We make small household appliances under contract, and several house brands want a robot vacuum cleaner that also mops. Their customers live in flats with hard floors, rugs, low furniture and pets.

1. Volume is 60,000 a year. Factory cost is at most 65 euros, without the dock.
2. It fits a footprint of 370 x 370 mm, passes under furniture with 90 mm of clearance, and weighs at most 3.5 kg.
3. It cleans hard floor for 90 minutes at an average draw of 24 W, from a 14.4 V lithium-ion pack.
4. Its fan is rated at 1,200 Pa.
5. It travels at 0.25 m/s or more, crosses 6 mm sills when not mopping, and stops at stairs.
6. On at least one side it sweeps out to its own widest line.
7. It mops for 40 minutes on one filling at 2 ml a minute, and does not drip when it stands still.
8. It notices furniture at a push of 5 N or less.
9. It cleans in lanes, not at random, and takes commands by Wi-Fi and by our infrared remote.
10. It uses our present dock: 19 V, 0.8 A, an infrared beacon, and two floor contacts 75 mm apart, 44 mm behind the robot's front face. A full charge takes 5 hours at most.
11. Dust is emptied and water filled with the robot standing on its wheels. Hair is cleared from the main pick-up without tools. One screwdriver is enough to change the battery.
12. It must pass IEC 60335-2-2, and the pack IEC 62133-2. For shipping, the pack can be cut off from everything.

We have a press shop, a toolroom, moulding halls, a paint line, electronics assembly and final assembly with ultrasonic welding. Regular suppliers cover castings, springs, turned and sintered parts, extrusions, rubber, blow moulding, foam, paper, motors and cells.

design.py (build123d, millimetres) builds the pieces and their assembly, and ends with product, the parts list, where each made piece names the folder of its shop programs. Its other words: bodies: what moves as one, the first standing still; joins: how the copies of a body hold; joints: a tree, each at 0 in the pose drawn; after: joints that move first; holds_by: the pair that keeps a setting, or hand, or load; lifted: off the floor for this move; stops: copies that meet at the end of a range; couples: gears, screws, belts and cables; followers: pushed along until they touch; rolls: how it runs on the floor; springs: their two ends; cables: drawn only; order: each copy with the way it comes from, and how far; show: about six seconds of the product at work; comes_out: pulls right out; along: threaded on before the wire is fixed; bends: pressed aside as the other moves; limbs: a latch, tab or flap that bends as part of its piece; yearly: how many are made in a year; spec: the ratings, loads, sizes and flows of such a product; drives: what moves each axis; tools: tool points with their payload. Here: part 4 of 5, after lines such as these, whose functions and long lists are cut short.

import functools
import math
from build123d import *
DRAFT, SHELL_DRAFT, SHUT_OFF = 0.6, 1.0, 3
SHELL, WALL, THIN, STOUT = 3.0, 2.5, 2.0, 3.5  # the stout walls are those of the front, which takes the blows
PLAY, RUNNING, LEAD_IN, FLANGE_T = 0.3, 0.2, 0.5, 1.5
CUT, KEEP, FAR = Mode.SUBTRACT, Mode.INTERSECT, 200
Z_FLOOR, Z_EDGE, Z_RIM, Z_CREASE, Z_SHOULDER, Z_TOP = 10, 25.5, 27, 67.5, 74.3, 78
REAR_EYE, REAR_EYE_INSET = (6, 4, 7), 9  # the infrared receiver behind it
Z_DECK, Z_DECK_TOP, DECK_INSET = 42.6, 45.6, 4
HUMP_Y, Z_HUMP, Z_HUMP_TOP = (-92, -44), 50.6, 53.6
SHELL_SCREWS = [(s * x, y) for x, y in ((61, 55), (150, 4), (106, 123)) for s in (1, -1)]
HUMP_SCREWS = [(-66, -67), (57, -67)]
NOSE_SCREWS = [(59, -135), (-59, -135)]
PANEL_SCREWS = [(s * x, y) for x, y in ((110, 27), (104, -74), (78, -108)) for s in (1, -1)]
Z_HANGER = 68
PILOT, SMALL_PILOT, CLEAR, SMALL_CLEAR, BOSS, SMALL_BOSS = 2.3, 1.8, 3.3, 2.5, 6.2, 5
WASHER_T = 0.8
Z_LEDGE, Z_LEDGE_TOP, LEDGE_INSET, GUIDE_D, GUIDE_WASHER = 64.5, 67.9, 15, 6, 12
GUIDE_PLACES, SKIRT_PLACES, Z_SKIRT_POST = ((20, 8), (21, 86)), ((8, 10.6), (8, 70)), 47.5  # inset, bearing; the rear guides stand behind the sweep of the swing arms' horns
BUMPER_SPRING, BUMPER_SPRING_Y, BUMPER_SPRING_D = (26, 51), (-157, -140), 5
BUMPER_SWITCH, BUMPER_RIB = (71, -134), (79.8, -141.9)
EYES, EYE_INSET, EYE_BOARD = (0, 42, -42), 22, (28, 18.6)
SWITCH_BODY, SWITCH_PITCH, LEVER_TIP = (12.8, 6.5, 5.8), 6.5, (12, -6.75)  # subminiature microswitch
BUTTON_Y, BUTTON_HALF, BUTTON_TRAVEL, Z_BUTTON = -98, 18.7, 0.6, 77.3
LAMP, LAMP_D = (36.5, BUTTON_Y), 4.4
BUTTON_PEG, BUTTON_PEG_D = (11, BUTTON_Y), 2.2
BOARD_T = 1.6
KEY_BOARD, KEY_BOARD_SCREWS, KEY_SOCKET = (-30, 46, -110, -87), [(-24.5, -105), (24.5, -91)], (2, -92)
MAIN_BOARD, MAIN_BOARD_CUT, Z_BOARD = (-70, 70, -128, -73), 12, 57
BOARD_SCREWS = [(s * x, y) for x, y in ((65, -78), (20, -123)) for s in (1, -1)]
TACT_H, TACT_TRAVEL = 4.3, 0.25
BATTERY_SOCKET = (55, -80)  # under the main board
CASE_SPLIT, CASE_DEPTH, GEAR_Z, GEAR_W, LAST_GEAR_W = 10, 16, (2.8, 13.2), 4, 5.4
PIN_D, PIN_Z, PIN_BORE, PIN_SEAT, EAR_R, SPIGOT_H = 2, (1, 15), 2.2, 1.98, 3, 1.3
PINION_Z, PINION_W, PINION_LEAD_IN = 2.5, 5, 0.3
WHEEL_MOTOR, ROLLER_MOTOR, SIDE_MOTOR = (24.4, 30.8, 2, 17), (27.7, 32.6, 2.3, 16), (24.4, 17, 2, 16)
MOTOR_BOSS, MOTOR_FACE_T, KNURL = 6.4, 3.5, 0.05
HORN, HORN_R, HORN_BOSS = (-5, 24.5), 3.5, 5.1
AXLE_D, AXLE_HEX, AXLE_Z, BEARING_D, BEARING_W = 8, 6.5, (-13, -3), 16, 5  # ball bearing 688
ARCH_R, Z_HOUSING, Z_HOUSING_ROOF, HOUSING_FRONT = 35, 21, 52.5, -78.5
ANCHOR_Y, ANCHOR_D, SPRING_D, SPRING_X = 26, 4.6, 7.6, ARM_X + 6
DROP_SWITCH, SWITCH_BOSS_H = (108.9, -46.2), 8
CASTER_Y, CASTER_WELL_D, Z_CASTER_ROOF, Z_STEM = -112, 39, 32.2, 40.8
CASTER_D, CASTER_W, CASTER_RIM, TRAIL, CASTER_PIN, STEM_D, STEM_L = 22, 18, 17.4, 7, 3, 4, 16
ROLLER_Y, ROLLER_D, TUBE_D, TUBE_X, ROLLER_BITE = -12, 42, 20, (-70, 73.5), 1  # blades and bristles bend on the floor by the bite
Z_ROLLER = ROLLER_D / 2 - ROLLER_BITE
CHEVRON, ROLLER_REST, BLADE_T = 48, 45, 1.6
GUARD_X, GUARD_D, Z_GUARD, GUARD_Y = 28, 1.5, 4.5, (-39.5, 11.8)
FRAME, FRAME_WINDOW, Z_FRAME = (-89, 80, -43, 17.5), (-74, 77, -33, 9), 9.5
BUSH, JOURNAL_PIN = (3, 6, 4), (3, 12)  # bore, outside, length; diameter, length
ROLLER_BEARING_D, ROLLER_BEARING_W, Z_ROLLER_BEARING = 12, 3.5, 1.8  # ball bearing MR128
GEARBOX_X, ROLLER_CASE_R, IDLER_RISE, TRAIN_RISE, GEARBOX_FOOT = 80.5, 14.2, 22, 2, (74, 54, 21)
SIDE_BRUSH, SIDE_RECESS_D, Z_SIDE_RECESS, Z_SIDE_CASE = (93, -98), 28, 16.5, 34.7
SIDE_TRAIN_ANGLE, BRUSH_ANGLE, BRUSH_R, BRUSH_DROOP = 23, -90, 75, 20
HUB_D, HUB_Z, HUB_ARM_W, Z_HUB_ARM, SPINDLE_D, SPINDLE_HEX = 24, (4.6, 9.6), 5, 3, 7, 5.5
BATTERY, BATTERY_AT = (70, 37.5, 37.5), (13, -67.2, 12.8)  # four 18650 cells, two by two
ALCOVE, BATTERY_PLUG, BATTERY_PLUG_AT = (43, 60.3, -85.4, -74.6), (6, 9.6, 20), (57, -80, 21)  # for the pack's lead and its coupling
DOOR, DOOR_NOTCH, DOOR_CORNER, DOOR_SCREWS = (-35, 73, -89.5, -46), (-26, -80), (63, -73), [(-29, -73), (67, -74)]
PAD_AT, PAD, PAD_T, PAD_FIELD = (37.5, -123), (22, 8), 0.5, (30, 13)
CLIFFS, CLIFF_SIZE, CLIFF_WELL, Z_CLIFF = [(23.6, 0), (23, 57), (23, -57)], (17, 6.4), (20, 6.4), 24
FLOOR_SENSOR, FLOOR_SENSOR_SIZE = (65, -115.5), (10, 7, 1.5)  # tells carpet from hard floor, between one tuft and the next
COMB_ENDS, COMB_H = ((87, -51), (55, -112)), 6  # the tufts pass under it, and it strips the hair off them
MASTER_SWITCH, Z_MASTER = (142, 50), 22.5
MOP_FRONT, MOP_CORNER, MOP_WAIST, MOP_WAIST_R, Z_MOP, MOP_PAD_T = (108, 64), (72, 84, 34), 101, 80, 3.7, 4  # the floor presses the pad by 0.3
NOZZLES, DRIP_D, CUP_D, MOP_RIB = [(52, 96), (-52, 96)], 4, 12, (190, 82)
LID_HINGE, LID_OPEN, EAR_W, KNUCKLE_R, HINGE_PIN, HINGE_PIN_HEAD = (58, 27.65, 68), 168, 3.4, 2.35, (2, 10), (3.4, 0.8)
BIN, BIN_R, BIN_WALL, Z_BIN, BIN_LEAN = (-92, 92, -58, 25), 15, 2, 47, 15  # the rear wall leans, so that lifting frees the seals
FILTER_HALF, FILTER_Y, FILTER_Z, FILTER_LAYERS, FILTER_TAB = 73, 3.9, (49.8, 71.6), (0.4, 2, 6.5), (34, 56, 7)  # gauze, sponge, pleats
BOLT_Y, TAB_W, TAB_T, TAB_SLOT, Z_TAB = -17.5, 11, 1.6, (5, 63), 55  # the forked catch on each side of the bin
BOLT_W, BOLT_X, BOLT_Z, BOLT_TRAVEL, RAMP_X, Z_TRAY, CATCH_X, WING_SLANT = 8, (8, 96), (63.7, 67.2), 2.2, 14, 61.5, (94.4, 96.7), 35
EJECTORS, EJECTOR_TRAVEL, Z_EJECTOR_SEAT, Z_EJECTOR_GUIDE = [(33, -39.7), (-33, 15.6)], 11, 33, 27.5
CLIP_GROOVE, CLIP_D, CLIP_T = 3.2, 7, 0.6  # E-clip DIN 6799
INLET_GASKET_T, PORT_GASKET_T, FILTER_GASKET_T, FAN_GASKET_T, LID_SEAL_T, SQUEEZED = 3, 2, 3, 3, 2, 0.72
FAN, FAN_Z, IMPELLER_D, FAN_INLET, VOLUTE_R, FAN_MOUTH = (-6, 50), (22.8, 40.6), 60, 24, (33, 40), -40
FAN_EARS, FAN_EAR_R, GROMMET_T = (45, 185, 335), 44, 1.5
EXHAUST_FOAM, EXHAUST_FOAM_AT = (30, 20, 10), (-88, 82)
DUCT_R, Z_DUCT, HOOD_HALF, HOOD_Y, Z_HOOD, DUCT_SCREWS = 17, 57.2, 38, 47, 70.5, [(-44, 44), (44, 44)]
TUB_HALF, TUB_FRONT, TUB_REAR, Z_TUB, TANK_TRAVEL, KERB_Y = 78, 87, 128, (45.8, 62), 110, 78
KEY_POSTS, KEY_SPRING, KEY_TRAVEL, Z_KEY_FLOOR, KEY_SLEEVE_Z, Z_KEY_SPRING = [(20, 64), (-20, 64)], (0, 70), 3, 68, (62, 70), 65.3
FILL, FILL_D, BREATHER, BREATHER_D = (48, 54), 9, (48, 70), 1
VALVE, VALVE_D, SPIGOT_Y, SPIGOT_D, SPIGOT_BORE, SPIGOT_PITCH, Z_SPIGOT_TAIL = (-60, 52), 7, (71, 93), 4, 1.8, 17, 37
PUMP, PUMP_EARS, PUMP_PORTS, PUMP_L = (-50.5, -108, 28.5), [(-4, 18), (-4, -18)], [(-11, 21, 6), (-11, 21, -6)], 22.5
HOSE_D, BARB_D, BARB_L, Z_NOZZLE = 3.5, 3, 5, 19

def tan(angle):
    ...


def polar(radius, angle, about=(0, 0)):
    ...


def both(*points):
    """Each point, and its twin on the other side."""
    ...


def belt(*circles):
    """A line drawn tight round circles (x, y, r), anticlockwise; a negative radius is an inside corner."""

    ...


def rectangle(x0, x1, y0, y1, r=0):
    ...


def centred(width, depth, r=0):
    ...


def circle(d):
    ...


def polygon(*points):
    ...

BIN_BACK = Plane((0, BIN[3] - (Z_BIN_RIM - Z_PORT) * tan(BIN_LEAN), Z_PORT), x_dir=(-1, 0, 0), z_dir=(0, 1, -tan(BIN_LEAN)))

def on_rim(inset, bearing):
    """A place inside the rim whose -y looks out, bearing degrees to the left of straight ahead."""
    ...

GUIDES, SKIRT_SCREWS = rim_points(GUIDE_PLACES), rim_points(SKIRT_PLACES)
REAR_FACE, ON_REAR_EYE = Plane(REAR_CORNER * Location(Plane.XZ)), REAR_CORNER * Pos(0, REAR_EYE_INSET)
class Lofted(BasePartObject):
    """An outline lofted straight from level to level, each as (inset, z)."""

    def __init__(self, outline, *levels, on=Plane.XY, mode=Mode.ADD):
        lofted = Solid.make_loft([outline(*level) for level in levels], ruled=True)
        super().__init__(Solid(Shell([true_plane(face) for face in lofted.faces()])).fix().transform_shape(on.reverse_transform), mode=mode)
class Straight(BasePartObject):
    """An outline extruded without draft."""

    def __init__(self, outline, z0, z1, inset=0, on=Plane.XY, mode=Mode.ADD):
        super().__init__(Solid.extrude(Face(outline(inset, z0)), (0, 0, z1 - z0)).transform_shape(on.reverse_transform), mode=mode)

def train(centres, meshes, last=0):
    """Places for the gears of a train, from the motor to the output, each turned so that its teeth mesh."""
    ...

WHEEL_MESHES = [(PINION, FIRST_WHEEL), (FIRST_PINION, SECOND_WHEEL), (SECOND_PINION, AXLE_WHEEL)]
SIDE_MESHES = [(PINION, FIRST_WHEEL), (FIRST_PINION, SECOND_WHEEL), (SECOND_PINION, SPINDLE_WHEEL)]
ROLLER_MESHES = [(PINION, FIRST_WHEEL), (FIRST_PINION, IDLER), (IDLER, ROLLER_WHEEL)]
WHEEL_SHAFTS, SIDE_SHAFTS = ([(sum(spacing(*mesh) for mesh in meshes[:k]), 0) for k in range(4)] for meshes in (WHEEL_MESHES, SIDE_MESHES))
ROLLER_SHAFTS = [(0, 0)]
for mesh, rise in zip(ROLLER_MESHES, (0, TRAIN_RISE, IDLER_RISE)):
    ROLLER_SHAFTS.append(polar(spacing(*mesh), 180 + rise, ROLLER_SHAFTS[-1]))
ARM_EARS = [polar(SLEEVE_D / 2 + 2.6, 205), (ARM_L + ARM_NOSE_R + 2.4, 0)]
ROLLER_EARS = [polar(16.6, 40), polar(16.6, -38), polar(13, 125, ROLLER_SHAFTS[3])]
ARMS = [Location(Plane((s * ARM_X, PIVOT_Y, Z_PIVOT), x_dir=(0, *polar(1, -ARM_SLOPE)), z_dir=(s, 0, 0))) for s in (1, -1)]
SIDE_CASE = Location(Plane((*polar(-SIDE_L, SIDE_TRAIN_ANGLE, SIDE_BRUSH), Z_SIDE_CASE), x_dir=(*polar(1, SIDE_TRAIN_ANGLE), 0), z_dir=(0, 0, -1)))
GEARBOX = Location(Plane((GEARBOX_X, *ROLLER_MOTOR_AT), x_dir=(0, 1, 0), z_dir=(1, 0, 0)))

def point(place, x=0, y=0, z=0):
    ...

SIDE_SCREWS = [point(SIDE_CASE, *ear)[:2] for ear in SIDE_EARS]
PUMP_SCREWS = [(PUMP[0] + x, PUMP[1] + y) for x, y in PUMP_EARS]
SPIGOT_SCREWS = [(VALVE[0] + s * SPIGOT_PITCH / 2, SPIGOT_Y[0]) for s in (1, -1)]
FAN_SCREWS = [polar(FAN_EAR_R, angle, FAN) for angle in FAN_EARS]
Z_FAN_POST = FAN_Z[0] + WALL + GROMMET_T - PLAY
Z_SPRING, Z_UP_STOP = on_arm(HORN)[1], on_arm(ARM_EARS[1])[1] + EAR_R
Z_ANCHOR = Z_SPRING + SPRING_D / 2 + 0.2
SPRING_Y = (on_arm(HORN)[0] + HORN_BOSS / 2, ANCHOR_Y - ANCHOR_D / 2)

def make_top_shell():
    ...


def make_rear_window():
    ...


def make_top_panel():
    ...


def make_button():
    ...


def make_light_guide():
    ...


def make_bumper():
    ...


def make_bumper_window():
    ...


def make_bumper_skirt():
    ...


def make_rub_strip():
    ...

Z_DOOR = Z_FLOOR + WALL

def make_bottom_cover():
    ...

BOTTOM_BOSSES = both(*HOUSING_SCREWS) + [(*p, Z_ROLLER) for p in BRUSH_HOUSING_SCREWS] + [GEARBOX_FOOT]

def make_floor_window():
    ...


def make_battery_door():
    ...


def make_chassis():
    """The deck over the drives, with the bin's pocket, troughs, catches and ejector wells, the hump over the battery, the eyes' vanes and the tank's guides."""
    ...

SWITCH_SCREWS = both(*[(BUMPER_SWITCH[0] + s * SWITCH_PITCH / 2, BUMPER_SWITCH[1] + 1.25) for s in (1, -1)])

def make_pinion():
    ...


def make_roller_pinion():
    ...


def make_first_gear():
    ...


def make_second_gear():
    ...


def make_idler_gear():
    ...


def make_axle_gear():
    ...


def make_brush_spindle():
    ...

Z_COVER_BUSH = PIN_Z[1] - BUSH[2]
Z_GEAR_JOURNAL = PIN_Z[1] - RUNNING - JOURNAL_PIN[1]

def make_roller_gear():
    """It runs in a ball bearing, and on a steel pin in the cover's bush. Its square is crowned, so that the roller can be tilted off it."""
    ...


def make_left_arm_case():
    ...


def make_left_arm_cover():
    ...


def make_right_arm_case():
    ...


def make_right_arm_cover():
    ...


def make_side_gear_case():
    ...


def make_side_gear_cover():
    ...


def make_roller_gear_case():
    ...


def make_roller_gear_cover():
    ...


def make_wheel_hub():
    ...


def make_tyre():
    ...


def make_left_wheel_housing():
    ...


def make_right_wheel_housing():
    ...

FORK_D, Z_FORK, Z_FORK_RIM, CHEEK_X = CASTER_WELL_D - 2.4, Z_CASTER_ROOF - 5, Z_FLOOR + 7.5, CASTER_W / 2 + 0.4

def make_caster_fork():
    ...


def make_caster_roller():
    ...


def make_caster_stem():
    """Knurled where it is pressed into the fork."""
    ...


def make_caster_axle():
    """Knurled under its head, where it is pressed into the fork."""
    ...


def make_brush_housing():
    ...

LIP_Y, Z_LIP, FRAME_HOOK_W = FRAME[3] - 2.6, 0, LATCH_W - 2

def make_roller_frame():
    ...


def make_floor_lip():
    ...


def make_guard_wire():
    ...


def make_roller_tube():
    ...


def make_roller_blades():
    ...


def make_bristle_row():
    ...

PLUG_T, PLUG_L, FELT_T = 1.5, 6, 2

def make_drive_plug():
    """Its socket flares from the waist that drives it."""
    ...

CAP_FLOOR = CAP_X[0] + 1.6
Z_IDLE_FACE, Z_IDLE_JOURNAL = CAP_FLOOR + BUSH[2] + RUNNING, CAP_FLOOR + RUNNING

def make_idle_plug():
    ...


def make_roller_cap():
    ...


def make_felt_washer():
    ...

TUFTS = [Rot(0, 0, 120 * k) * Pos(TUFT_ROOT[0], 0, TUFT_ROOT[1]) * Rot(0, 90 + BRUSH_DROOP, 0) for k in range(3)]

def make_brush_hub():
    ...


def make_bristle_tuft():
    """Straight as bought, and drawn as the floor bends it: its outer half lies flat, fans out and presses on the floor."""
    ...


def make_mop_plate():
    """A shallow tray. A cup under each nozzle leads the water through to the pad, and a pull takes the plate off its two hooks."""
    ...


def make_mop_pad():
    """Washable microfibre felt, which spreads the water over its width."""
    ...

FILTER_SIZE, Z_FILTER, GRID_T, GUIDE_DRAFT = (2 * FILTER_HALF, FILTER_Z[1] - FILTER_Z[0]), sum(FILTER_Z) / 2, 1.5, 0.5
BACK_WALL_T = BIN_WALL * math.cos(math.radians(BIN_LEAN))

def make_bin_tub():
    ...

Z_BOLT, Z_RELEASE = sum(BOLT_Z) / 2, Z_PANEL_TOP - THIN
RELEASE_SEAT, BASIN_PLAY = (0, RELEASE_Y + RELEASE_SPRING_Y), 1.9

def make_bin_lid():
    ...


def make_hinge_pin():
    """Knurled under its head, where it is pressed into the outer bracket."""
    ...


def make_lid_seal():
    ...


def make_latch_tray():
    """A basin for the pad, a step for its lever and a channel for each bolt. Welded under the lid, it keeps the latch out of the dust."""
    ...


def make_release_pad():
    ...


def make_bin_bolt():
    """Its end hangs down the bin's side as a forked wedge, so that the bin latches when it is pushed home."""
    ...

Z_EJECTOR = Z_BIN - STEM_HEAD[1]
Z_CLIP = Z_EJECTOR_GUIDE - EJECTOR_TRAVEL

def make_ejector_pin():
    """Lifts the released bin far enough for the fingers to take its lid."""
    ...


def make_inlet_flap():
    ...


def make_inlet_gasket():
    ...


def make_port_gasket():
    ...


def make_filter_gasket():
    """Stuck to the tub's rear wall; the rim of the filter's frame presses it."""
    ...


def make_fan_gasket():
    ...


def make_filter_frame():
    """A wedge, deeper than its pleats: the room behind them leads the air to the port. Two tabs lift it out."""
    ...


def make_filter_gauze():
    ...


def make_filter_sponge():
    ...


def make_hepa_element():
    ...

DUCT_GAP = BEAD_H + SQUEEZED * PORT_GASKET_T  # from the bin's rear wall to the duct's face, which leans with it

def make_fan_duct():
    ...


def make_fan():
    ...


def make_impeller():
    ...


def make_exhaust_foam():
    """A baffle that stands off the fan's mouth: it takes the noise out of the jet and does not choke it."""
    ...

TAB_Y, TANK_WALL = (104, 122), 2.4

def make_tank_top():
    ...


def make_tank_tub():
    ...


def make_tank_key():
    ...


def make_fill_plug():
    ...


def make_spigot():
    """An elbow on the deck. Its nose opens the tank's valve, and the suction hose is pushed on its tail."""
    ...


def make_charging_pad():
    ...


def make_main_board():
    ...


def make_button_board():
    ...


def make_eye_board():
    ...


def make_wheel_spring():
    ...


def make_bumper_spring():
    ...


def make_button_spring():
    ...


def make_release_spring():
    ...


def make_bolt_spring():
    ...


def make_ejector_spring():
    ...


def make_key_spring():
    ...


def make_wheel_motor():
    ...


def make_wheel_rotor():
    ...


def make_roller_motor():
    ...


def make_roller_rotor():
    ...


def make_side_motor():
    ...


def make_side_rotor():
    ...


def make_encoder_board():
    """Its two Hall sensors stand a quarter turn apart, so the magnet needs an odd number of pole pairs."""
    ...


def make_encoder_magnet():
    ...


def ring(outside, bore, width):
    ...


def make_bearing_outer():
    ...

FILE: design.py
def make_bearing_inner():
    return ring(AXLE_D + 2.6, AXLE_D, BEARING_W)


def make_roller_bearing_outer():
    return ring(ROLLER_BEARING_D, AXLE_D + 1.6, ROLLER_BEARING_W)


def make_roller_bearing_inner():
    return ring(AXLE_D + 1.5, AXLE_D, ROLLER_BEARING_W)


def make_bush():
    return ring(BUSH[1], BUSH[0] + 0.04, BUSH[2])


def make_wide_washer():
    return ring(8, 2.7, WASHER_T)


def make_guide_washer():
    return ring(GUIDE_WASHER, 3.2, WASHER_T)


def make_fan_grommet():
    return ring(9, SMALL_BOSS + 0.2, GROMMET_T)


def make_e_clip():
    with BuildPart() as clip:
        add(ring(CLIP_D, CLIP_GROOVE, CLIP_T))
        Straight(rectangle(0, CLIP_D, -0.42 * CLIP_GROOVE, 0.42 * CLIP_GROOVE), 0, CLIP_T, mode=CUT)
    return clip.part


def dowel(d, length):
    with BuildPart() as pin:
        Lofted(circle(d), (d / 10, 0), (0, d / 10), (0, length - d / 10), (d / 10, length))
    return pin.part


def make_gear_pin():
    return dowel(PIN_D, PIN_Z[1] - PIN_Z[0])


def make_journal_pin():
    return dowel(*JOURNAL_PIN)


def pan_screw(d, length, head, height, pointed=True):
    with BuildPart() as screw:
        Lofted(circle(head), (0, 0), (0, 0.55 * height), (0.18 * head, height))
        Lofted(circle(d), (0, 0), *([(0, -length + 0.8 * d), (0.4 * d, -length)] if pointed else [(0, -length + 0.3), (0.3, -length)]))
        with PolarLocations(0, 2, 0, 180):
            Straight(centred(0.5 * head, 0.12 * head), height, 0.45 * height, mode=CUT)
    return screw.part


def make_shell_screw():
    return pan_screw(2.9, 25, 5.5, 2.4)


def make_chassis_screw():
    return pan_screw(2.9, 9.5, 5.5, 2.4)


def make_case_screw():
    return pan_screw(2.2, 9.5, 4.2, 1.8)


def make_small_screw():
    return pan_screw(2.2, 6.5, 4.2, 1.8)


def make_switch_screw():
    return pan_screw(2.2, 13, 4.2, 1.8)


def make_long_case_screw():
    return pan_screw(2.2, 19, 4.2, 1.8)


def make_motor_screw():
    return pan_screw(2.5, 5, 5, 2.1, pointed=False)


def make_microswitch():
    with BuildPart() as switch:
        Straight(centred(*SWITCH_BODY[:2]), 0, SWITCH_BODY[2])
        with Locations(*both((SWITCH_PITCH / 2, 1.25))):
            Straight(circle(2.35), 0, SWITCH_BODY[2], mode=CUT)
        with Locations((0, SWITCH_BODY[1] / 2, SWITCH_BODY[2] / 2)):
            with GridLocations(5, 1, 3, 1):
                Straight(rectangle(-0.3, 0.3, 0, 2.5), -0.5, 0.5)
    return switch.part


def make_switch_lever():
    (x, y), root = LEVER_TIP, (-SWITCH_BODY[0] / 2 + 0.5, -SWITCH_BODY[1] / 2)
    with BuildPart() as lever:
        Straight(polygon(root, (root[0], root[1] - 0.6), (x, y - 0.3), (x, y), (root[0] + 0.3, root[1] - 0.35), (root[0] + 0.3, root[1])), 0.9, SWITCH_BODY[2] - 0.9)
    return lever.part


def make_tact_switch():
    with BuildPart() as switch:
        Straight(centred(6, 6), 0, 3.4)
        Straight(circle(3.6), 2 - TACT_TRAVEL, 3.4, mode=CUT)
    return switch.part


def make_tact_plunger():
    with BuildPart() as plunger:
        Straight(circle(3.5), 2, TACT_H)
    return plunger.part


def make_master_switch():
    with BuildPart() as switch:
        Straight(centred(21, 15), 0, 2)
        Straight(centred(19, 12.7), 0, -11)
        Straight(centred(7.8, 4.8), -11, -17.1)
        Straight(polygon((-8.3, 2), (8.3, 2), (8.3, 5.1), (0, 3.1), (-8.3, 3.1)), -5, 5, on=Plane.XZ)
    return switch.part


def make_battery():
    with BuildPart() as pack:
        Straight(centred(*BATTERY[1:], 9.2), -BATTERY[0] / 2, BATTERY[0] / 2, on=Plane.YZ)
    return pack.part


def make_battery_plug():
    """Both halves of the coupling, latched."""
    with BuildPart() as plug:
        Straight(centred(*BATTERY_PLUG[:2], 0.5), 0, BATTERY_PLUG[2])
    return plug.part


def make_pump():
    """Its head lies toward -x and its gear motor toward +x. At rest its rollers pinch the tube shut."""
    with BuildPart() as pump:
        Straight(circle(27), 0, -15, on=Plane.YZ)
        Straight(circle(SIDE_MOTOR[0]), 0, PUMP_L, on=Plane.YZ)
        with GridLocations(1, SIDE_MOTOR[0] - 8, 1, 2):
            Straight(centred(0.5, 2), PUMP_L, PUMP_L + 1.6, on=Plane.YZ)
        Straight(belt(*((*ear, 3.5) for ear in PUMP_EARS)), 0, -THIN)
        with Locations(*PUMP_EARS):
            Straight(circle(SMALL_CLEAR), 0, -THIN, mode=CUT)
        for x, y, z in PUMP_PORTS:
            with Locations((x, 0, z)):
                Straight(circle(BARB_D), 0, -y, on=Plane.XZ)
                Straight(circle(BARB_D / 2), -y + BARB_L, -y, on=Plane.XZ, mode=CUT)
    return pump.part


def make_tank_valve():
    """A grommet with a slit cone, drawn as the spigot holds it open."""
    with BuildPart() as valve:
        Straight(circle(VALVE_D + 3.5), 0, 1.5)
        Lofted(circle(VALVE_D + 0.4), (0, 0), (0, -TANK_WALL), (-0.3, -TANK_WALL - 0.7), (1.2, -4.6))
        Lofted(circle(SPIGOT_D - 0.4), (-1.4, 1.5), (-0.5, 0), (-0.5, -TANK_WALL), (0, -3.6), (0, -4.6), mode=CUT)
    return valve.part


FITTING_ARM, FITTING_RISE = BARB_L + 2.5, 2.5


def hose_fitting(ends):
    """A stem that points down from z = 0, and a barb toward each end."""
    with BuildPart() as fitting:
        Straight(centred(2 * FITTING_RISE, 2 * FITTING_RISE, 1), 0, 2 * FITTING_RISE)
        for d, mode in ((BARB_D, Mode.ADD), (BARB_D / 2, CUT)):
            Straight(circle(d), FITTING_RISE, -BARB_L, mode=mode)
            with Locations((0, 0, FITTING_RISE)):
                Straight(circle(d - 0.1), *ends, on=Plane.YZ, mode=mode)
    return fitting.part


def make_hose_tee():
    return hose_fitting((-FITTING_ARM, FITTING_ARM))


def make_hose_elbow():
    return hose_fitting((-FITTING_ARM, 1))


def make_cliff_sensor():
    """A sprung arm at each end snaps under the ledge of its well."""
    x, catch, tip = CLIFF_SIZE[0] / 2 - 0.1, -THIN - 0.1, -9
    arm = [(x - 2, tip), (x, tip), (x, catch - 2.5), (x + 0.65, catch - 0.4), (x + 0.65, catch), (x - 0.8, catch), (x - 0.8, tip + 1), (x - 2, tip + 1)]
    with BuildPart() as sensor:
        Straight(centred(*CLIFF_SIZE, 1), 0, 4, inset=-1)
        Straight(centred(*CLIFF_SIZE, 1), 0, -1.5, inset=0.1)
        Straight(centred(2 * x - 3.4, CLIFF_SIZE[1] - 0.2), 0, tip)
        for s in (1, -1):
            Straight(polygon(*[(s * a, z) for a, z in arm]), -2, 2, on=Plane.XZ)
        with Locations(*both((3.5, 0))):
            Straight(circle(4), tip, tip + 1.5, mode=CUT)
    return sensor.part


def make_floor_sensor():
    """Its nose stands in the floor's opening, behind the window."""
    with BuildPart() as sensor:
        Straight(centred(*FLOOR_SENSOR_SIZE), 0, -1.4, inset=0.1)
        Straight(centred(*FLOOR_SENSOR_SIZE), 0, 4.5, inset=-1)
    return sensor.part


def make_rear_receiver():
    width, depth, height = REAR_EYE
    with BuildPart() as receiver:
        Straight(centred(width, depth), 0, -height)
        with Locations((0, 0, -height / 2)):
            Lofted(circle(5), (0, depth / 2), (0.5, depth / 2 + 1.2), (1.5, depth / 2 + 1.8), on=Plane.XZ)
    return receiver.part


COMB_L = math.dist(*COMB_ENDS)


def make_bristle_comb():
    with BuildPart() as comb:
        Straight(centred(COMB_L, 2.4), 0, -COMB_H)
        with GridLocations(COMB_L / 20, 1, 19, 1):
            Straight(centred(0.4, 3), -1.5, -COMB_H, mode=CUT)
    return comb.part


# ======== Places


UP, DOWN, AHEAD, BEHIND = (0, 0, 1), (0, 0, -1), (0, -1, 0), (0, 1, 0)
FLIP = Rot(180, 0, 0)
SPINDLE_TURN = SIDE_TRAIN_ANGLE - BRUSH_ANGLE
# Four gear trains: left wheel, right wheel, side brush, roller
CASES = ARMS + [SIDE_CASE, GEARBOX]
GEARS = [[case * gear for gear in train(WHEEL_SHAFTS, WHEEL_MESHES)] for case in ARMS]
GEARS += [[SIDE_CASE * gear for gear in train(SIDE_SHAFTS, SIDE_MESHES, SPINDLE_TURN)], [GEARBOX * gear for gear in train(ROLLER_SHAFTS, ROLLER_MESHES)]]
MOTOR_PITCHES = [WHEEL_MOTOR[3]] * 2 + [SIDE_MOTOR[3], ROLLER_MOTOR[3]]
BEARINGS, ROLLER_BEARING = [gears[3] * Pos(0, 0, AXLE_Z[1]) for gears in GEARS[:2]], GEARS[3][3] * Pos(0, 0, Z_ROLLER_BEARING)
ROLLER = Location(Plane((0, ROLLER_Y, Z_ROLLER), x_dir=(0, 1, 0), z_dir=(1, 0, 0)))
HUB = Location(SIDE_BRUSH, BRUSH_ANGLE)
HINGE_PINS = [Location(Plane((x + math.copysign(EAR_W / 2 + RUNNING + 3, x), y, z), z_dir=(x, 0, 0))) for x, y, z in both(LID_HINGE)]
CASTER_AXLE = Location(Plane((0, CASTER_Y + TRAIL, CASTER_D / 2), z_dir=(1, 0, 0)))
SWITCHES = [Pos(x, y, z) if x > 0 else Pos(x, y, z + SWITCH_BODY[2]) * Rot(0, 180, 0) for x, y, z in both((*DROP_SWITCH, Z_HOUSING_ROOF), (*BUMPER_SWITCH, Z_DECK_TOP))]
DROP_SWITCH_SCREWS = both(*[(DROP_SWITCH[0] + s * SWITCH_PITCH / 2, DROP_SWITCH[1] + 1.25) for s in (1, -1)])
EYE_BOARDS = [on_rim(EYE_INSET, bearing) * Location(Plane((0, BOARD_T, Z_DECK_TOP + EYE_BOARD[1] / 2), x_dir=(1, 0, 0), z_dir=AHEAD)) for bearing in EYES]
IN_FILTER = Location(Plane((0, FILTER_Y, Z_FILTER), x_dir=(-1, 0, 0), z_dir=(0, 1, tan(GUIDE_DRAFT))))
ON_DUCT = Location(BIN_BACK) * Pos(0, DUCT_GAP * tan(BIN_LEAN) / 2, DUCT_GAP - PORT_GASKET_T)
BEHIND_FILTER = Location(BIN_BACK) * Pos(0, -0.35, -BACK_WALL_T - FILTER_GASKET_T)
ON_FAN_MOUTH = Pos(FAN[0] + FAN_MOUTH, FAN[1] + (VOLUTE_R[1] + polar(VOLUTE_R[0], 135)[1]) / 2, sum(FAN_Z) / 2) * Rot(0, -90, 0)
UNDER_DECK = Pos(*EXHAUST_FOAM_AT, Z_DECK - EXHAUST_FOAM[1] / 2) * Location(Plane.YZ)
ON_COMB = Location((*((a + b) / 2 for a, b in zip(*COMB_ENDS)), Z_FLOOR), math.degrees(math.atan2(COMB_ENDS[1][1] - COMB_ENDS[0][1], COMB_ENDS[1][0] - COMB_ENDS[0][0])))
ON_FILL, ON_VALVE = (Pos(x, TUB_FRONT + PLAY + (Z_TUB[1] - z) * tan(DRAFT), z) * Rot(90 + DRAFT, 0, 0) for x, z in (FILL, VALVE))
REARWARD = Rot(-90, 0, 0)


def from_above(places, z):
    return [Pos(x, y, z) for x, y in places]


def from_below(places, z):
    return [Pos(x, y, z) * FLIP for x, y in places]


if __name__ == "__main__":
    first_gear, second_gear, axle_gear, motor_pinion = make_first_gear(), make_second_gear(), make_axle_gear(), make_pinion()
    wheel_hub, tyre, tuft, wheel_motor, wheel_rotor = make_wheel_hub(), make_tyre(), make_bristle_tuft(), make_wheel_motor(), make_wheel_rotor()
    encoder, magnet, outer_ring, inner_ring, gear_pin = make_encoder_board(), make_encoder_magnet(), make_bearing_outer(), make_bearing_inner(), make_gear_pin()
    shell_screw, chassis_screw, case_screw, small_screw = make_shell_screw(), make_chassis_screw(), make_case_screw(), make_small_screw()
    long_screw, motor_screw, switch_screw, wide_washer, guide_washer = make_long_case_screw(), make_motor_screw(), make_switch_screw(), make_wide_washer(), make_guide_washer()
    microswitch, lever, eye_board, cliff_sensor, pad = make_microswitch(), make_switch_lever(), make_eye_board(), make_cliff_sensor(), make_charging_pad()
    wheel_spring, bumper_spring, button_spring, grommet = make_wheel_spring(), make_bumper_spring(), make_button_spring(), make_fan_grommet()
    bristles, guard, felt, bush, journal_pin, hinge_pin = make_bristle_row(), make_guard_wire(), make_felt_washer(), make_bush(), make_journal_pin(), make_hinge_pin()
    bolt, ejector_pin, ejector_spring, e_clip = make_bin_bolt(), make_ejector_pin(), make_ejector_spring(), make_e_clip()
    assembly = Compound(children=[
        Location() * make_bottom_cover(),  # Bottom cover-1
        Location() * make_chassis(),  # Chassis-1
        Location() * make_top_shell(),  # Top shell-1
        Location(REAR_FACE) * make_rear_window(),  # Rear window-1
        ON_REAR_EYE * Pos(0, 0, Z_DECK) * make_rear_receiver(),  # Rear receiver-1
        Location() * make_top_panel(),  # Top panel-1
        Location() * make_button(),  # Button-1
        Pos(*LAMP) * make_light_guide(),  # Light guide-1
        Location() * make_bumper(),  # Bumper-1
        Location() * make_bumper_window(),  # Bumper window-1
        Location() * make_bumper_skirt(),  # Bumper skirt-1
        Location() * make_rub_strip(),  # Rub strip-1
        Location() * make_battery_door(),  # Battery door-1
        Pos(BATTERY_AT) * Pos(0, 0, BATTERY[2] / 2) * make_battery(),  # Battery-1
        Pos(BATTERY_PLUG_AT) * make_battery_plug(),  # Battery plug-1
        *[place * pad for place in from_above(both(PAD_AT), Z_FLOOR - PAD_T)],  # Charging pad
        *[on_rim(*place) * Pos(0, 0, Z_CLIFF) * cliff_sensor for place in CLIFFS],  # Cliff sensor
        Location() * make_floor_window(),  # Floor window-1
        Pos(*FLOOR_SENSOR, Z_FLOOR + STOUT) * make_floor_sensor(),  # Floor sensor-1
        Pos(*MASTER_SWITCH, Z_MASTER) * FLIP * Rot(0, 0, 90) * make_master_switch(),  # Master switch-1
        ON_COMB * make_bristle_comb(),  # Bristle comb-1
        Pos(0, CASTER_Y) * make_caster_fork(),  # Caster fork-1
        CASTER_AXLE * make_caster_roller(),  # Caster roller-1
        CASTER_AXLE * Pos(0, 0, CHEEK_X + 2.55) * make_caster_axle(),  # Caster axle-1
        Pos(0, CASTER_Y, Z_STEM + 0.1) * make_caster_stem(),  # Caster stem-1
        Location() * make_left_wheel_housing(),  # Left wheel housing-1
        Location() * make_right_wheel_housing(),  # Right wheel housing-1
        ARMS[0] * make_left_arm_case(),  # Left arm case-1
        ARMS[0] * make_left_arm_cover(),  # Left arm cover-1
        ARMS[1] * make_right_arm_case(),  # Right arm case-1
        ARMS[1] * make_right_arm_cover(),  # Right arm cover-1
        *[arm * wheel_motor for arm in ARMS],  # Wheel motor
        *[gears[0] * wheel_rotor for gears in GEARS[:2]],  # Wheel rotor
        *[arm * encoder for arm in ARMS],  # Encoder board
        *[gears[0] * magnet for gears in GEARS[:2]],  # Encoder magnet
        *[gears[0] * Pos(0, 0, PINION_Z) * motor_pinion for gears in GEARS[:3]],  # Pinion
        *[gears[1] * first_gear for gears in GEARS],  # First gear
        *[gears[2] * second_gear for gears in GEARS[:3]],  # Second gear
        *[gear * Pos(0, 0, PIN_Z[0]) * gear_pin for gears in GEARS for gear in gears[1:3]],  # Gear pin
        *[gears[3] * axle_gear for gears in GEARS[:2]],  # Axle gear
        *[place * outer_ring for place in BEARINGS],  # Bearing outer ring
        *[place * inner_ring for place in BEARINGS],  # Bearing inner ring
        *[gears[3] * wheel_hub for gears in GEARS[:2]],  # Wheel hub
        *[gears[3] * tyre for gears in GEARS[:2]],  # Tyre
        *[Pos(x, SPRING_Y[0], Z_SPRING) * REARWARD * wheel_spring for x in (SPRING_X, -SPRING_X)],  # Wheel spring
        *[place * microswitch for place in SWITCHES],  # Microswitch
        *[place * lever for place in SWITCHES],  # Switch lever
        SIDE_CASE * make_side_gear_case(),  # Side gear case-1
        SIDE_CASE * make_side_gear_cover(),  # Side gear cover-1
        SIDE_CASE * make_side_motor(),  # Side motor-1
        GEARS[2][0] * make_side_rotor(),  # Side rotor-1
        GEARS[2][3] * make_brush_spindle(),  # Brush spindle-1
        HUB * make_brush_hub(),  # Brush hub-1
        *[HUB * place * tuft for place in TUFTS],  # Bristle tuft
        Location() * make_brush_housing(),  # Brush housing-1
        GEARBOX * make_roller_gear_case(),  # Roller gear case-1
        GEARBOX * make_roller_gear_cover(),  # Roller gear cover-1
        GEARBOX * make_roller_motor(),  # Roller motor-1
        GEARS[3][0] * make_roller_rotor(),  # Roller rotor-1
        GEARS[3][0] * Pos(0, 0, PINION_Z) * make_roller_pinion(),  # Roller pinion-1
        GEARS[3][2] * make_idler_gear(),  # Idler gear-1
        GEARS[3][3] * make_roller_gear(),  # Roller gear-1
        ROLLER_BEARING * make_roller_bearing_outer(),  # Roller bearing outer ring-1
        ROLLER_BEARING * make_roller_bearing_inner(),  # Roller bearing inner ring-1
        ROLLER * make_roller_tube(),  # Roller tube-1
        ROLLER * Rot(0, 0, ROLLER_REST) * make_roller_blades(),  # Roller blades-1
        *[ROLLER * Rot(0, 0, ROLLER_REST + turn) * bristles for turn in (0, 180)],  # Bristle row
        ROLLER * make_drive_plug(),  # Drive plug-1
        ROLLER * make_idle_plug(),  # Idle plug-1
        ROLLER * make_roller_cap(),  # Roller cap-1
        *[ROLLER * Pos(0, 0, x) * journal_pin for x in (GEARBOX_X + Z_GEAR_JOURNAL, Z_IDLE_JOURNAL)],  # Journal pin
        *[ROLLER * Pos(0, 0, x) * bush for x in (GEARBOX_X + Z_COVER_BUSH, CAP_FLOOR)],  # Bush
        *[ROLLER * Pos(0, 0, x) * felt for x in (TUBE_X[1] + PLUG_T, TUBE_X[0] - PLUG_T - FELT_T)],  # Felt washer
        Location() * make_roller_frame(),  # Roller frame-1
        Pos((FRAME_WINDOW[0] + FRAME_WINDOW[1]) / 2, LIP_Y, (Z_FRAME + Z_LIP) / 2) * Rot(90, 0, 0) * make_floor_lip(),  # Floor lip-1
        *[Pos(x, 0, 0) * guard for x in (GUARD_X, -GUARD_X)],  # Guard wire
        Pos(*FAN) * make_fan(),  # Fan-1
        Pos(*FAN) * make_impeller(),  # Impeller-1
        *[place * grommet for place in from_above(FAN_SCREWS, FAN_Z[0] - GROMMET_T) + from_above(FAN_SCREWS, FAN_Z[0] + WALL)],  # Fan grommet
        Pos(*FAN, FAN_Z[1]) * make_fan_gasket(),  # Fan gasket-1
        UNDER_DECK * make_exhaust_foam(),  # Exhaust foam-1
        Location() * make_fan_duct(),  # Fan duct-1
        Location() * make_bin_tub(),  # Bin tub-1
        Location() * make_bin_lid(),  # Bin lid-1
        Location() * make_lid_seal(),  # Lid seal-1
        *[place * hinge_pin for place in HINGE_PINS],  # Hinge pin
        Location() * make_latch_tray(),  # Latch tray-1
        Location() * make_release_pad(),  # Release pad-1
        *[Location((0, BOLT_Y, 0), turn) * bolt for turn in (0, 180)],  # Bin bolt
        Pos(*RELEASE_SEAT, Z_TRAY) * make_release_spring(),  # Release spring-1
        Pos(-BOLT_X[0], BOLT_Y, Z_BOLT) * Rot(0, 90, 0) * make_bolt_spring(),  # Bolt spring-1
        *[place * ejector_pin for place in from_above(EJECTORS, Z_EJECTOR)],  # Ejector pin
        *[place * ejector_spring for place in from_above(EJECTORS, Z_EJECTOR_SEAT)],  # Ejector spring
        *[place * Rot(0, 0, 90) * e_clip for place in from_above(EJECTORS, Z_CLIP - CLIP_T)],  # Ejector clip
        Pos(0, 0, Z_BIN + BIN_WALL) * make_inlet_flap(),  # Inlet flap-1
        Pos(0, 0, Z_BIN - INLET_GASKET_T) * make_inlet_gasket(),  # Inlet gasket-1
        ON_DUCT * make_port_gasket(),  # Port gasket-1
        IN_FILTER * make_filter_frame(),  # Filter frame-1
        IN_FILTER * Pos(0, 0, GRID_T) * make_filter_gauze(),  # Filter gauze-1
        IN_FILTER * Pos(0, 0, GRID_T + FILTER_LAYERS[0]) * make_filter_sponge(),  # Filter sponge-1
        IN_FILTER * Pos(0, 0, GRID_T + sum(FILTER_LAYERS[:2])) * make_hepa_element(),  # HEPA element-1
        BEHIND_FILTER * make_filter_gasket(),  # Filter gasket-1
        Location() * make_tank_top(),  # Tank top-1
        Location() * make_tank_tub(),  # Tank tub-1
        Location() * make_tank_key(),  # Tank key-1
        Pos(*KEY_SPRING, Z_KEY_SPRING) * make_key_spring(),  # Key spring-1
        ON_FILL * make_fill_plug(),  # Fill plug-1
        ON_VALVE * make_tank_valve(),  # Tank valve-1
        Pos(VALVE[0], SPIGOT_Y[0]) * make_spigot(),  # Spigot-1
        Pos(PUMP) * make_pump(),  # Pump-1
        Pos(*NOZZLES[1], Z_NOZZLE) * make_hose_tee(),  # Hose tee-1
        Pos(*NOZZLES[0], Z_NOZZLE) * make_hose_elbow(),  # Hose elbow-1
        Location() * make_mop_plate(),  # Mop plate-1
        Pos(0, 0, Z_MOP - MOP_PAD_T) * make_mop_pad(),  # Mop pad-1
        Pos(0, 0, Z_BOARD) * make_main_board(),  # Main board-1
        Pos(0, 0, Z_HANGER - BOARD_T) * make_button_board(),  # Button board-1
        *[place * eye_board for place in EYE_BOARDS],  # Eye board
        Pos(0, BUTTON_Y, Z_HANGER) * make_tact_switch(),  # Tact switch-1
        Pos(0, BUTTON_Y, Z_HANGER) * make_tact_plunger(),  # Tact plunger-1
        *[place * button_spring for place in from_above(both(BUTTON_PEG), Z_HANGER)],  # Button spring
        *[Pos(x, BUMPER_SPRING_Y[0], z) * REARWARD * bumper_spring for x, z in both(BUMPER_SPRING)],  # Bumper spring
        *[place * shell_screw for place in from_below(SHELL_SCREWS, Z_DECK - WALL) + from_below(HUMP_SCREWS, Z_HUMP - WALL)],  # Shell screw
        *[place * chassis_screw for place in from_below(NOSE_SCREWS, Z_DECK - WALL)],  # Chassis screw
        *[Pos(x, y, z + WALL) * chassis_screw for x, y, z in BOTTOM_BOSSES],  # Module screw
        *[place * wide_washer for place in from_above(FAN_SCREWS, Z_FAN_POST)],  # Fan washer
        *[place * case_screw for place in from_above(FAN_SCREWS, Z_FAN_POST + WASHER_T)],  # Fan screw
        *[gears[3] * Pos(0, 0, AXLE_Z[0] - THIN) * FLIP * chassis_screw for gears in GEARS[:2]],  # Wheel screw
        *[place * wide_washer for place in from_above(both((SPRING_X, ANCHOR_Y)), Z_ANCHOR)],  # Anchor washer
        *[place * case_screw for place in from_above(both((SPRING_X, ANCHOR_Y)), Z_ANCHOR + WASHER_T)],  # Anchor screw
        *[place * guide_washer for place in from_above(GUIDES, Z_LEDGE - 0.2 - WASHER_T)],  # Guide washer
        *[place * chassis_screw for place in from_below(GUIDES, Z_LEDGE - 0.2 - WASHER_T)],  # Guide screw
        *[place * case_screw for place in from_below(SKIRT_SCREWS, Z_SKIRT_POST - THIN)],  # Skirt screw
        *[case * Pos(*ear, CASE_SPLIT + THIN) * case_screw for case, ears in zip(ARMS + [GEARBOX], [ARM_EARS + [HORN], [(x, -y) for x, y in ARM_EARS + [HORN]], ROLLER_EARS]) for ear in ears],  # Case screw
        *[place * long_screw for place in from_above(SIDE_SCREWS, Z_SIDE_CASE)],  # Side case screw
        *[case * Pos(0, s * pitch / 2, THIN) * motor_screw for case, pitch in zip(CASES, MOTOR_PITCHES) for s in (1, -1)],  # Motor screw
        *[place * switch_screw for place in from_above(DROP_SWITCH_SCREWS, Z_HOUSING_ROOF + SWITCH_BODY[2]) + from_above(SWITCH_SCREWS, Z_DECK_TOP + SWITCH_BODY[2])],  # Switch screw
        *[place * small_screw for place in from_below(PANEL_SCREWS, Z_HANGER - THIN)],  # Panel screw

        *[place * small_screw for place in from_above(BOARD_SCREWS, Z_BOARD + BOARD_T) + from_below(KEY_BOARD_SCREWS, Z_HANGER - BOARD_T)],  # Board screw
        *[place * small_screw for place in from_above(DUCT_SCREWS, Z_DECK_TOP + THIN)],  # Duct screw
        *[place * case_screw for place in from_above(PUMP_SCREWS, PUMP[2])],  # Pump screw
        *[place * small_screw for place in from_above(SPIGOT_SCREWS, VALVE[1])],  # Spigot screw
        *[place * small_screw for place in from_below(DOOR_SCREWS, Z_DOOR)],  # Door screw
        Pos(*SIDE_BRUSH, HUB_Z[0] + THIN) * FLIP * small_screw,  # Hub screw-1
        *[place * wide_washer for place in from_above(KEY_POSTS, KEY_SLEEVE_Z[0] - WASHER_T)],  # Key washer
        *[place * small_screw for place in from_below(KEY_POSTS, KEY_SLEEVE_Z[0] - WASHER_T)],  # Key screw
    ])


# ======== The product


def copies(name, *numbers):
    return [f"{name}-{n}" for n in numbers]


def made(material, finish, *names, **more):
    return {name: {"folder": name.lower().replace(" ", "_"), "material": material, "finish": finish, **more} for name in names}


def bought(what, *names, **more):
    return {name: {"bought": what, **more} for name in names}


def motor(what, can, rotor, sizes, grams):
    holes = [{"male": False, "d": 2.5, "pitch": 0.45, "from": [0, s * sizes[3] / 2, 0], "to": [0, s * sizes[3] / 2, -MOTOR_FACE_T]} for s in (1, -1)]
    return {**bought(what, can, finish="zinc steel", material="steel", grams=grams[0], threads=holes), **bought(what, rotor, finish="copper", material="steel", grams=grams[1])}


def put(names, way=None, travel=30, **more):
    return {"put": names if isinstance(names, list) else [names], **({"from": way, "travel": travel} if way else {}), **more}


def lead(d, colour, start, *points, end=DOWN, body="frame"):
    """A cable that leaves its first point along start, runs through the others and arrives along end."""
    ways = [start] + [tuple((Vector(b) - Vector(a)).normalized()) for a, b in zip(points, points[2:])] + [end]
    return {"d": d, "finish": f"{colour} plastic", "through": [[body if k == 0 else "frame", p, way] for k, (p, way) in enumerate(zip(points, ways))]}


def pair(d, start, terminals, *points, pins=(2, 0), body="frame", straight=0):
    """A red and a black wire that leave their terminals, straight for a length, and run side by side to two pins of one socket."""
    heads = [[terminal, tuple(Vector(terminal) + Vector(start) * straight)] if straight else [terminal] for terminal in terminals]
    offsets = [Vector(0.9, -0.4, 0.6) * d] * (len(points) - 2) + [Vector(pins)] * 2
    return [lead(d, colour, start, *head, *(tuple(Vector(p) + offset * s / 2) for p, offset in zip(points, offsets)), body=body)
            for colour, head, s in zip(("red", "black"), heads, (1, -1))]


def tags(case, sizes, board=0):
    """The two solder tags on the back of a motor."""
    return [point(case, x=s * (sizes[0] - 8) / 2, z=-sizes[1] - 1.6 - board) for s in (1, -1)]


GLOSS, MATTE, GREY, DARK, WHITE = "#0b0b0d plastic", "#17181a plastic", "#2c2c2e plastic", "#1c1c1e plastic", "#ebe7dc plastic"
SIDES = (("left", 1, 1), ("right", 2, -1))
# The four geared drives: name, the body that carries the train, its meshes and its gears from the motor to the output
TRAINS = [(f"{side} wheel", f"{side} arm", WHEEL_MESHES, [f"Pinion-{n}", f"First gear-{n}", f"Second gear-{n}", f"Axle gear-{n}"]) for side, n, _ in SIDES]
TRAINS += [("left brush", "frame", SIDE_MESHES, ["Pinion-3", "First gear-3", "Second gear-3", "Brush spindle-1"])]
TRAINS += [("roller", "frame", ROLLER_MESHES, ["Roller pinion-1", "First gear-4", "Idler gear-1", "Roller gear-1"])]
GEAR_CASES = ["Left arm case-1", "Right arm case-1", "Side gear case-1", "Roller gear case-1"]
EJECTOR_NAMES = ["front ejector", "rear ejector"]
KEY_PARTS = ["Tank key-1", *copies("Key washer", 1, 2), *copies("Key screw", 1, 2)]
SHAFT_AXES = [(1, 0, 0), (1, 0, 0), UP, (1, 0, 0)]


def shafts(name):
    return [f"{name} rotor", f"{name} first shaft", f"{name} second shaft", name]


def gearbox_steps(k, cover, motor_copies, out, before=(), last=None):
    """Building gear train k, from the motor's side to the cover."""
    back, (small, first, second, output) = tuple(-v for v in out), TRAINS[k][3]
    return [put(GEAR_CASES[k]), *before, put(motor_copies, back, 35), put(copies("Motor screw", 2 * k + 1, 2 * k + 2), out), put(small, out), put(copies("Gear pin", 2 * k + 1, 2 * k + 2), out),
            put(last or output, out, 40), put(first, out), put(second, out), put(cover, out)]


def arm_steps(side, n, s):
    out, back, hand = (s, 0, 0), (-s, 0, 0), side.capitalize()
    steps = gearbox_steps(n - 1, f"{hand} arm cover-1", [f"Wheel motor-{n}", f"Wheel rotor-{n}"], out, [put([f"Bearing outer ring-{n}", f"Bearing inner ring-{n}"], out)])
    steps += [put(copies("Case screw", 3 * n - 2, 3 * n - 1, 3 * n), out), put(f"Encoder board-{n}", back), put(f"Encoder magnet-{n}", back)]
    steps += [{"group": f"{side} tyre", "steps": [put(f"Wheel hub-{n}"), put(f"Tyre-{n}", in_place="poured")]}]  # injected over the hub
    steps += [put(f"@{side} tyre", back), put(f"Wheel screw-{n}", back)]
    return {"group": f"{side} arm", "steps": steps}


Z_SOCKET = Z_BOARD + BOARD_T
SOCKETS = {"master switch": (36, -77.5), "roller": (25, -77.5), "fan": (-50, -77.5), "button": (-37, -77.5), "dock": (31, -124), "front sensors": (0, -124.5),
           "left wheel": (66, -91), "right wheel": (-66, -91), "left sensors": (66, -107), "right sensors": (-66, -107), "left brush": (41, -124), "pump": (-41, -124)}


def plug(name, along=0, over=(0, 0)):
    """The last two points of a lead: the top of its bend, and its socket on the main board."""
    x, y = SOCKETS[name]
    x, y = (x, y + along) if abs(x) > 60 else (x + along, y)
    return [(x + over[0], y + over[1], Z_SOCKET + 9), (x, y, Z_SOCKET + 0.2)]


def round_the_wheel(s, z):
    """The way from the rear to the front, outside a wheel housing."""
    return [(s * x, y, z) for x, y in ((118, 51), (138, 38), (142, 10), (141, -50), (134, -79), (116, -86))]


def trio(d, start, *points, end, first=(0, 2.5, 0), between=(0.6, 0.6, 0.6)):
    """The pack's plus, thermistor and minus wires, side by side."""
    offsets = [Vector(first)] + [Vector(between) * 1.4 * d] * (len(points) - 2) + [Vector(first)]
    return [lead(d, colour, start, *(tuple(Vector(p) + offset * s) for p, offset in zip(points, offsets)), end=end) for colour, s in (("red", 1), ("white", 0), ("black", -1))]


def hose(start, *points, end):
    return {**lead(HOSE_D, "white", start, *points, end=end), "finish": "white rubber"}


# The pack's short lead ends in a coupling. The board's lead lies in a loop 90 long, so that both halves come out of the bay with the pack, and are parted there.
PACK_WAY = [(BATTERY_AT[0] + BATTERY[0] / 2, BATTERY_PLUG_AT[1], 24), (51, BATTERY_PLUG_AT[1], 19), (54, BATTERY_PLUG_AT[1], 15), BATTERY_PLUG_AT]
BATTERY_WAY = [(*BATTERY_PLUG_AT[:2], BATTERY_PLUG_AT[2] + BATTERY_PLUG[2]), (60, -78.5, 44.5), (65, -73, 44), (65.5, -58, 44), (69, -53.5, 44), (72.5, -58, 44), (72, -75, 45), (66, -83.5, 46), (59, -84, 48), (*BATTERY_SOCKET, Z_BOARD - 0.2)]
# The button's lead lies in a loop 180 long over the hump, so that it is plugged with the top held clear
BUTTON_WAY = [(4, -78, 65), (14, -69.5, 66), (42, -70, 66), (48, -67, 61.5), (42, -65.5, 57), (0, -66, 56), (-38, -66, 56.5), (-46, -67, 61), (-44, -71, 66.5)]
FAN_WAY = [(-32, 54, 17.5), (-48, 63, 17.5), (-68, 65, 20), (-86, 63, 25), (-99, 61, 35), (-104, 60, 45), *round_the_wheel(-1, 54), (-90, -80, 60), (-72, -83, 66)]
PAST_MAGNET = 6  # the wheel motors' wires run straight past the encoder's magnet before they turn
PUMP_IN, PUMP_OUT = (tuple(Vector(PUMP) + Vector(port)) for port in PUMP_PORTS)
Z_FITTING = Z_NOZZLE + FITTING_RISE

BODY_STEPS = [
    put("Bottom cover-1"),
    put(copies("Charging pad", 1, 2) + ["Master switch-1", "Bristle comb-1", "Floor window-1"], DOWN),
    put(copies("Cliff sensor", 1, 2, 3) + ["Floor sensor-1", "Hose tee-1", "Hose elbow-1"], UP, 45),
    {"group": "caster", "steps": [put("Caster fork-1"), put("Caster roller-1", DOWN), put("Caster axle-1", (1, 0, 0), 35)]},
    put("@caster", DOWN), put("Caster stem-1", UP),
    {"group": "brush drive", "steps": gearbox_steps(2, "Side gear cover-1", ["Side motor-1", "Side rotor-1"], DOWN)},
    put("@brush drive", UP, 45), put(copies("Side case screw", 1, 2, 3), UP, 40), put("Pump-1", UP, 45), put(copies("Pump screw", 1, 2), UP, 40),
    {"group": "roller drive", "steps": [
        {"group": "roller gear", "steps": [put("Roller gear-1"), put("Journal pin-1", (1, 0, 0))]}, {"group": "roller cover", "steps": [put("Roller gear cover-1"), put("Bush-1", (-1, 0, 0))]},
        *gearbox_steps(3, "@roller cover", ["Roller motor-1", "Roller rotor-1"], (1, 0, 0), [put(["Roller bearing outer ring-1", "Roller bearing inner ring-1"], (1, 0, 0))], "@roller gear"),
        put(copies("Case screw", 7, 8, 9), (1, 0, 0))]},
    put("@roller drive", UP, 45), put("Brush housing-1", UP, 45), put(copies("Module screw", 7, 8, 9, 10), UP, 45),
    *[step for side, n, s in SIDES for step in (arm_steps(side, n, s), put(f"@{side} arm", UP, 70), put(f"{side.capitalize()} wheel housing-1", UP, 60), put([f"Microswitch-{n}", f"Switch lever-{n}"], UP))],
    put(copies("Module screw", *range(1, 7)) + copies("Switch screw", 1, 2, 3, 4), UP, 55),
    put(copies("Wheel spring", 1, 2), UP), put(copies("Anchor washer", 1, 2), UP), put(copies("Anchor screw", 1, 2), UP),
    put(copies("Fan grommet", 1, 2, 3), UP), put(["Fan-1", "Impeller-1"], UP, 40), put(copies("Fan grommet", 4, 5, 6), UP), put(copies("Fan washer", 1, 2, 3), UP), put(copies("Fan screw", 1, 2, 3) + ["Fan gasket-1"], UP),
    {"group": "deck", "steps": [put("Chassis-1"), put(["Exhaust foam-1", "Rear receiver-1"], DOWN), put(copies("Ejector spring", 1, 2), UP), put(copies("Ejector pin", 1, 2), UP, 60), put(copies("Ejector clip", 1, 2), AHEAD, 12),
                                {"group": "duct", "steps": [put("Fan duct-1"), put("Port gasket-1", AHEAD)]}, put("@duct", UP), put("Spigot-1", UP), put(copies("Duct screw", 1, 2) + copies("Spigot screw", 1, 2), UP)]},
    put("@deck", UP, 60), put(copies("Chassis screw", 1, 2), DOWN, 45),
    put(copies("Eye board", 1, 2, 3), UP), put(["Microswitch-3", "Switch lever-3"], UP), put(["Microswitch-4", "Switch lever-4"], UP),
    put(copies("Switch screw", 5, 6, 7, 8), UP), put(copies("Bumper spring", 1, 2), AHEAD),
    put("Main board-1", UP), put(copies("Board screw", 1, 2, 3, 4), UP),
    {"group": "top", "steps": [
        put("Top shell-1"), put("Rear window-1", tuple(REAR_FACE.z_dir)), put("Top panel-1", UP), put(copies("Panel screw", *range(1, 7)) + ["Light guide-1", "Button-1"], DOWN, 50), put(copies("Button spring", 1, 2), DOWN, 50),
        {"group": "button board", "steps": [put("Button board-1"), put(["Tact switch-1", "Tact plunger-1"], UP)]}, put("@button board", DOWN, 50), put(copies("Board screw", 5, 6), DOWN, 50),
        {"group": "bumper", "steps": [put("Bumper-1"), put("Bumper window-1", AHEAD, 130)]}, put("@bumper", UP, 40),
        put(copies("Guide washer", 1, 2, 3, 4), DOWN, 40), put(copies("Guide screw", 1, 2, 3, 4), DOWN, 50)]},
    put("@top", UP, 55), put(copies("Shell screw", *range(1, 9)), DOWN, 70),
    {"group": "skirt", "steps": [put("Bumper skirt-1"), put("Rub strip-1", AHEAD, 110)]}, put("@skirt", path=[(0, 0, -7), (0, -20, -20), (0, 0, -30)]), put(copies("Skirt screw", 1, 2, 3, 4), DOWN, 65),
    # The blades are injected over the tube
    {"group": "roller", "steps": [put("Roller tube-1"), put("Roller blades-1", in_place="poured"), *[put(f"Bristle row-{n}", (0, *polar(s, ROLLER_REST + 90))) for _, n, s in SIDES], put("Drive plug-1", (1, 0, 0)), put("Idle plug-1", (-1, 0, 0)),
                                  put("Felt washer-1", (1, 0, 0)), put(["Felt washer-2", "Journal pin-2"], (-1, 0, 0)),
                                  {"group": "cap", "steps": [put("Roller cap-1"), put("Bush-2", (1, 0, 0))]}, put("@cap", (-1, 0, 0))]},
    put("@roller", path=[(-5.5, 0, 0), (0, 0, -45)]),
    {"group": "roller frame", "steps": [put("Roller frame-1"), put(copies("Guard wire", 1, 2) + ["Floor lip-1"], DOWN)]}, put("@roller frame", DOWN),
    put(["Battery-1", "Battery plug-1"], DOWN, 55), put("Battery door-1", DOWN), put(copies("Door screw", 1, 2), DOWN),
    {"group": "side brush", "steps": [put("Brush hub-1"), *[put(f"Bristle tuft-{n}", tuple(Plane(HUB * place).z_dir), 15) for n, place in enumerate(TUFTS, 1)]]},
    put("@side brush", DOWN), put("Hub screw-1", DOWN),
    {"group": "mop", "steps": [put("Mop plate-1"), put("Mop pad-1", DOWN)]}, put("@mop", DOWN),
]
BIN_STEPS = [
    put("Bin tub-1"), put("Inlet flap-1", UP), put("Inlet gasket-1", DOWN), put("Filter gasket-1", path=[(0, -3, 1), (0, 0, 30)]),
    {"group": "filter", "steps": [put("Filter frame-1"), put("Filter gauze-1", BEHIND), put("Filter sponge-1", BEHIND), put("HEPA element-1", BEHIND)]}, put("@filter", UP),
    {"group": "lid", "steps": [put("Latch tray-1"), {"group": "bolts", "steps": [put("Bin bolt-1"), put("Bolt spring-1", (-1, 0, 0)), put("Bin bolt-2", (-1, 0, 0))]}, put("@bolts", UP),
                               put("Release spring-1", UP), put("Release pad-1", UP), put("Bin lid-1", UP), put("Lid seal-1", DOWN)]},
    put("@lid", UP), put("Hinge pin-1", (1, 0, 0), 50), put("Hinge pin-2", (-1, 0, 0), 50),
]

product = {
    "name": "Robot vacuum cleaner",
    "yearly": 60000,
    "pieces": {
        **made("PC-ABS", GLOSS, "Top shell", "Bumper", "Tank top", "Tank key", "Tank tub"),
        **made("PC-ABS", MATTE, "Top panel", "Bin lid", "Release pad"),
        **made("PC-ABS", GREY, "Bottom cover", "Bumper skirt", "Battery door", "Roller frame", "Wheel hub", "Mop plate"),
        **made("ABS", GREY, "Roller tube", "Drive plug"),
        **made("PC-ABS", DARK, "Chassis", "Brush housing", "Fan duct", "Bin tub", "Latch tray", "Filter frame"),
        **made("PA6-GF30", DARK, "Left wheel housing", "Right wheel housing", "Side gear case", "Side gear cover", "Roller gear case", "Roller gear cover"),
        **made("PA6-GF30", GREY, "Left arm case", "Left arm cover", "Right arm case", "Right arm cover"),
        **made("PA6", GREY, "Caster roller", "Brush hub", "Idle plug"),
        **made("PA6", WHITE, "Second gear", "Idler gear"),
        **made("acetal (POM)", WHITE, "First gear", "Axle gear", "Brush spindle", "Roller gear", "Spigot"),
        **made("acetal (POM)", GREY, "Caster fork", "Roller cap", "Bin bolt"),
        **made("ABS", "chrome", "Button"),
        **made("PC", "clear", "Light guide"),
        **made("PC", "#030304 plastic", "Bumper window", "Rear window", "Floor window"),
        **made("TPE", "#252525 rubber", "Tyre"),
        **made("TPE", "#c8401e rubber", "Roller blades"),
        **made("rubber EPDM", "#262628 rubber", "Rub strip", "Floor lip", "Inlet flap"),
        **made("silicone", "grey rubber", "Fill plug"),
        **made("foam", "dark grey foam", "Inlet gasket", "Port gasket", "Filter gasket", "Fan gasket", "Exhaust foam", "Filter sponge"),
        **made("felt", "grey felt", "Felt washer"), **made("felt", "dark grey felt", "Mop pad"),
        **made("brass C360", "brass", "Pinion", "Roller pinion"),
        **made("brass C260", "nickel", "Charging pad", set=True),
        **made("cold-heading steel C10C", "zinc steel", "Caster stem", "Caster axle", "Hinge pin"),
        **made("cold-heading steel C10C", "blackened steel", "Ejector pin"),
        **made("stainless steel 304", "stainless steel", "Guard wire", "Key spring"),
        **made("spring steel", "steel", "Wheel spring", "Bumper spring", "Button spring", "Release spring", "Bolt spring", "Ejector spring"),
        **made("FR4", "green", "Main board", "Button board", "Eye board"),
        **motor("DC motor RS-370 14.4 V 4 W 4500 rpm with knurled shaft", "Wheel motor", "Wheel rotor", WHEEL_MOTOR, (36, 17)),
        **motor("DC motor RS-365 14.4 V 11 W 9200 rpm with knurled shaft", "Roller motor", "Roller rotor", ROLLER_MOTOR, (42, 20)),
        **motor("DC motor RF-310 14.4 V 1 W 6600 rpm with knurled shaft", "Side motor", "Side rotor", SIDE_MOTOR, (20, 8)),
        **bought("brushless blower motor 14.4 V 12 W 15000 rpm 1200 Pa with driver and speed signal", "Fan", finish=DARK, material="PBT", grams=92),
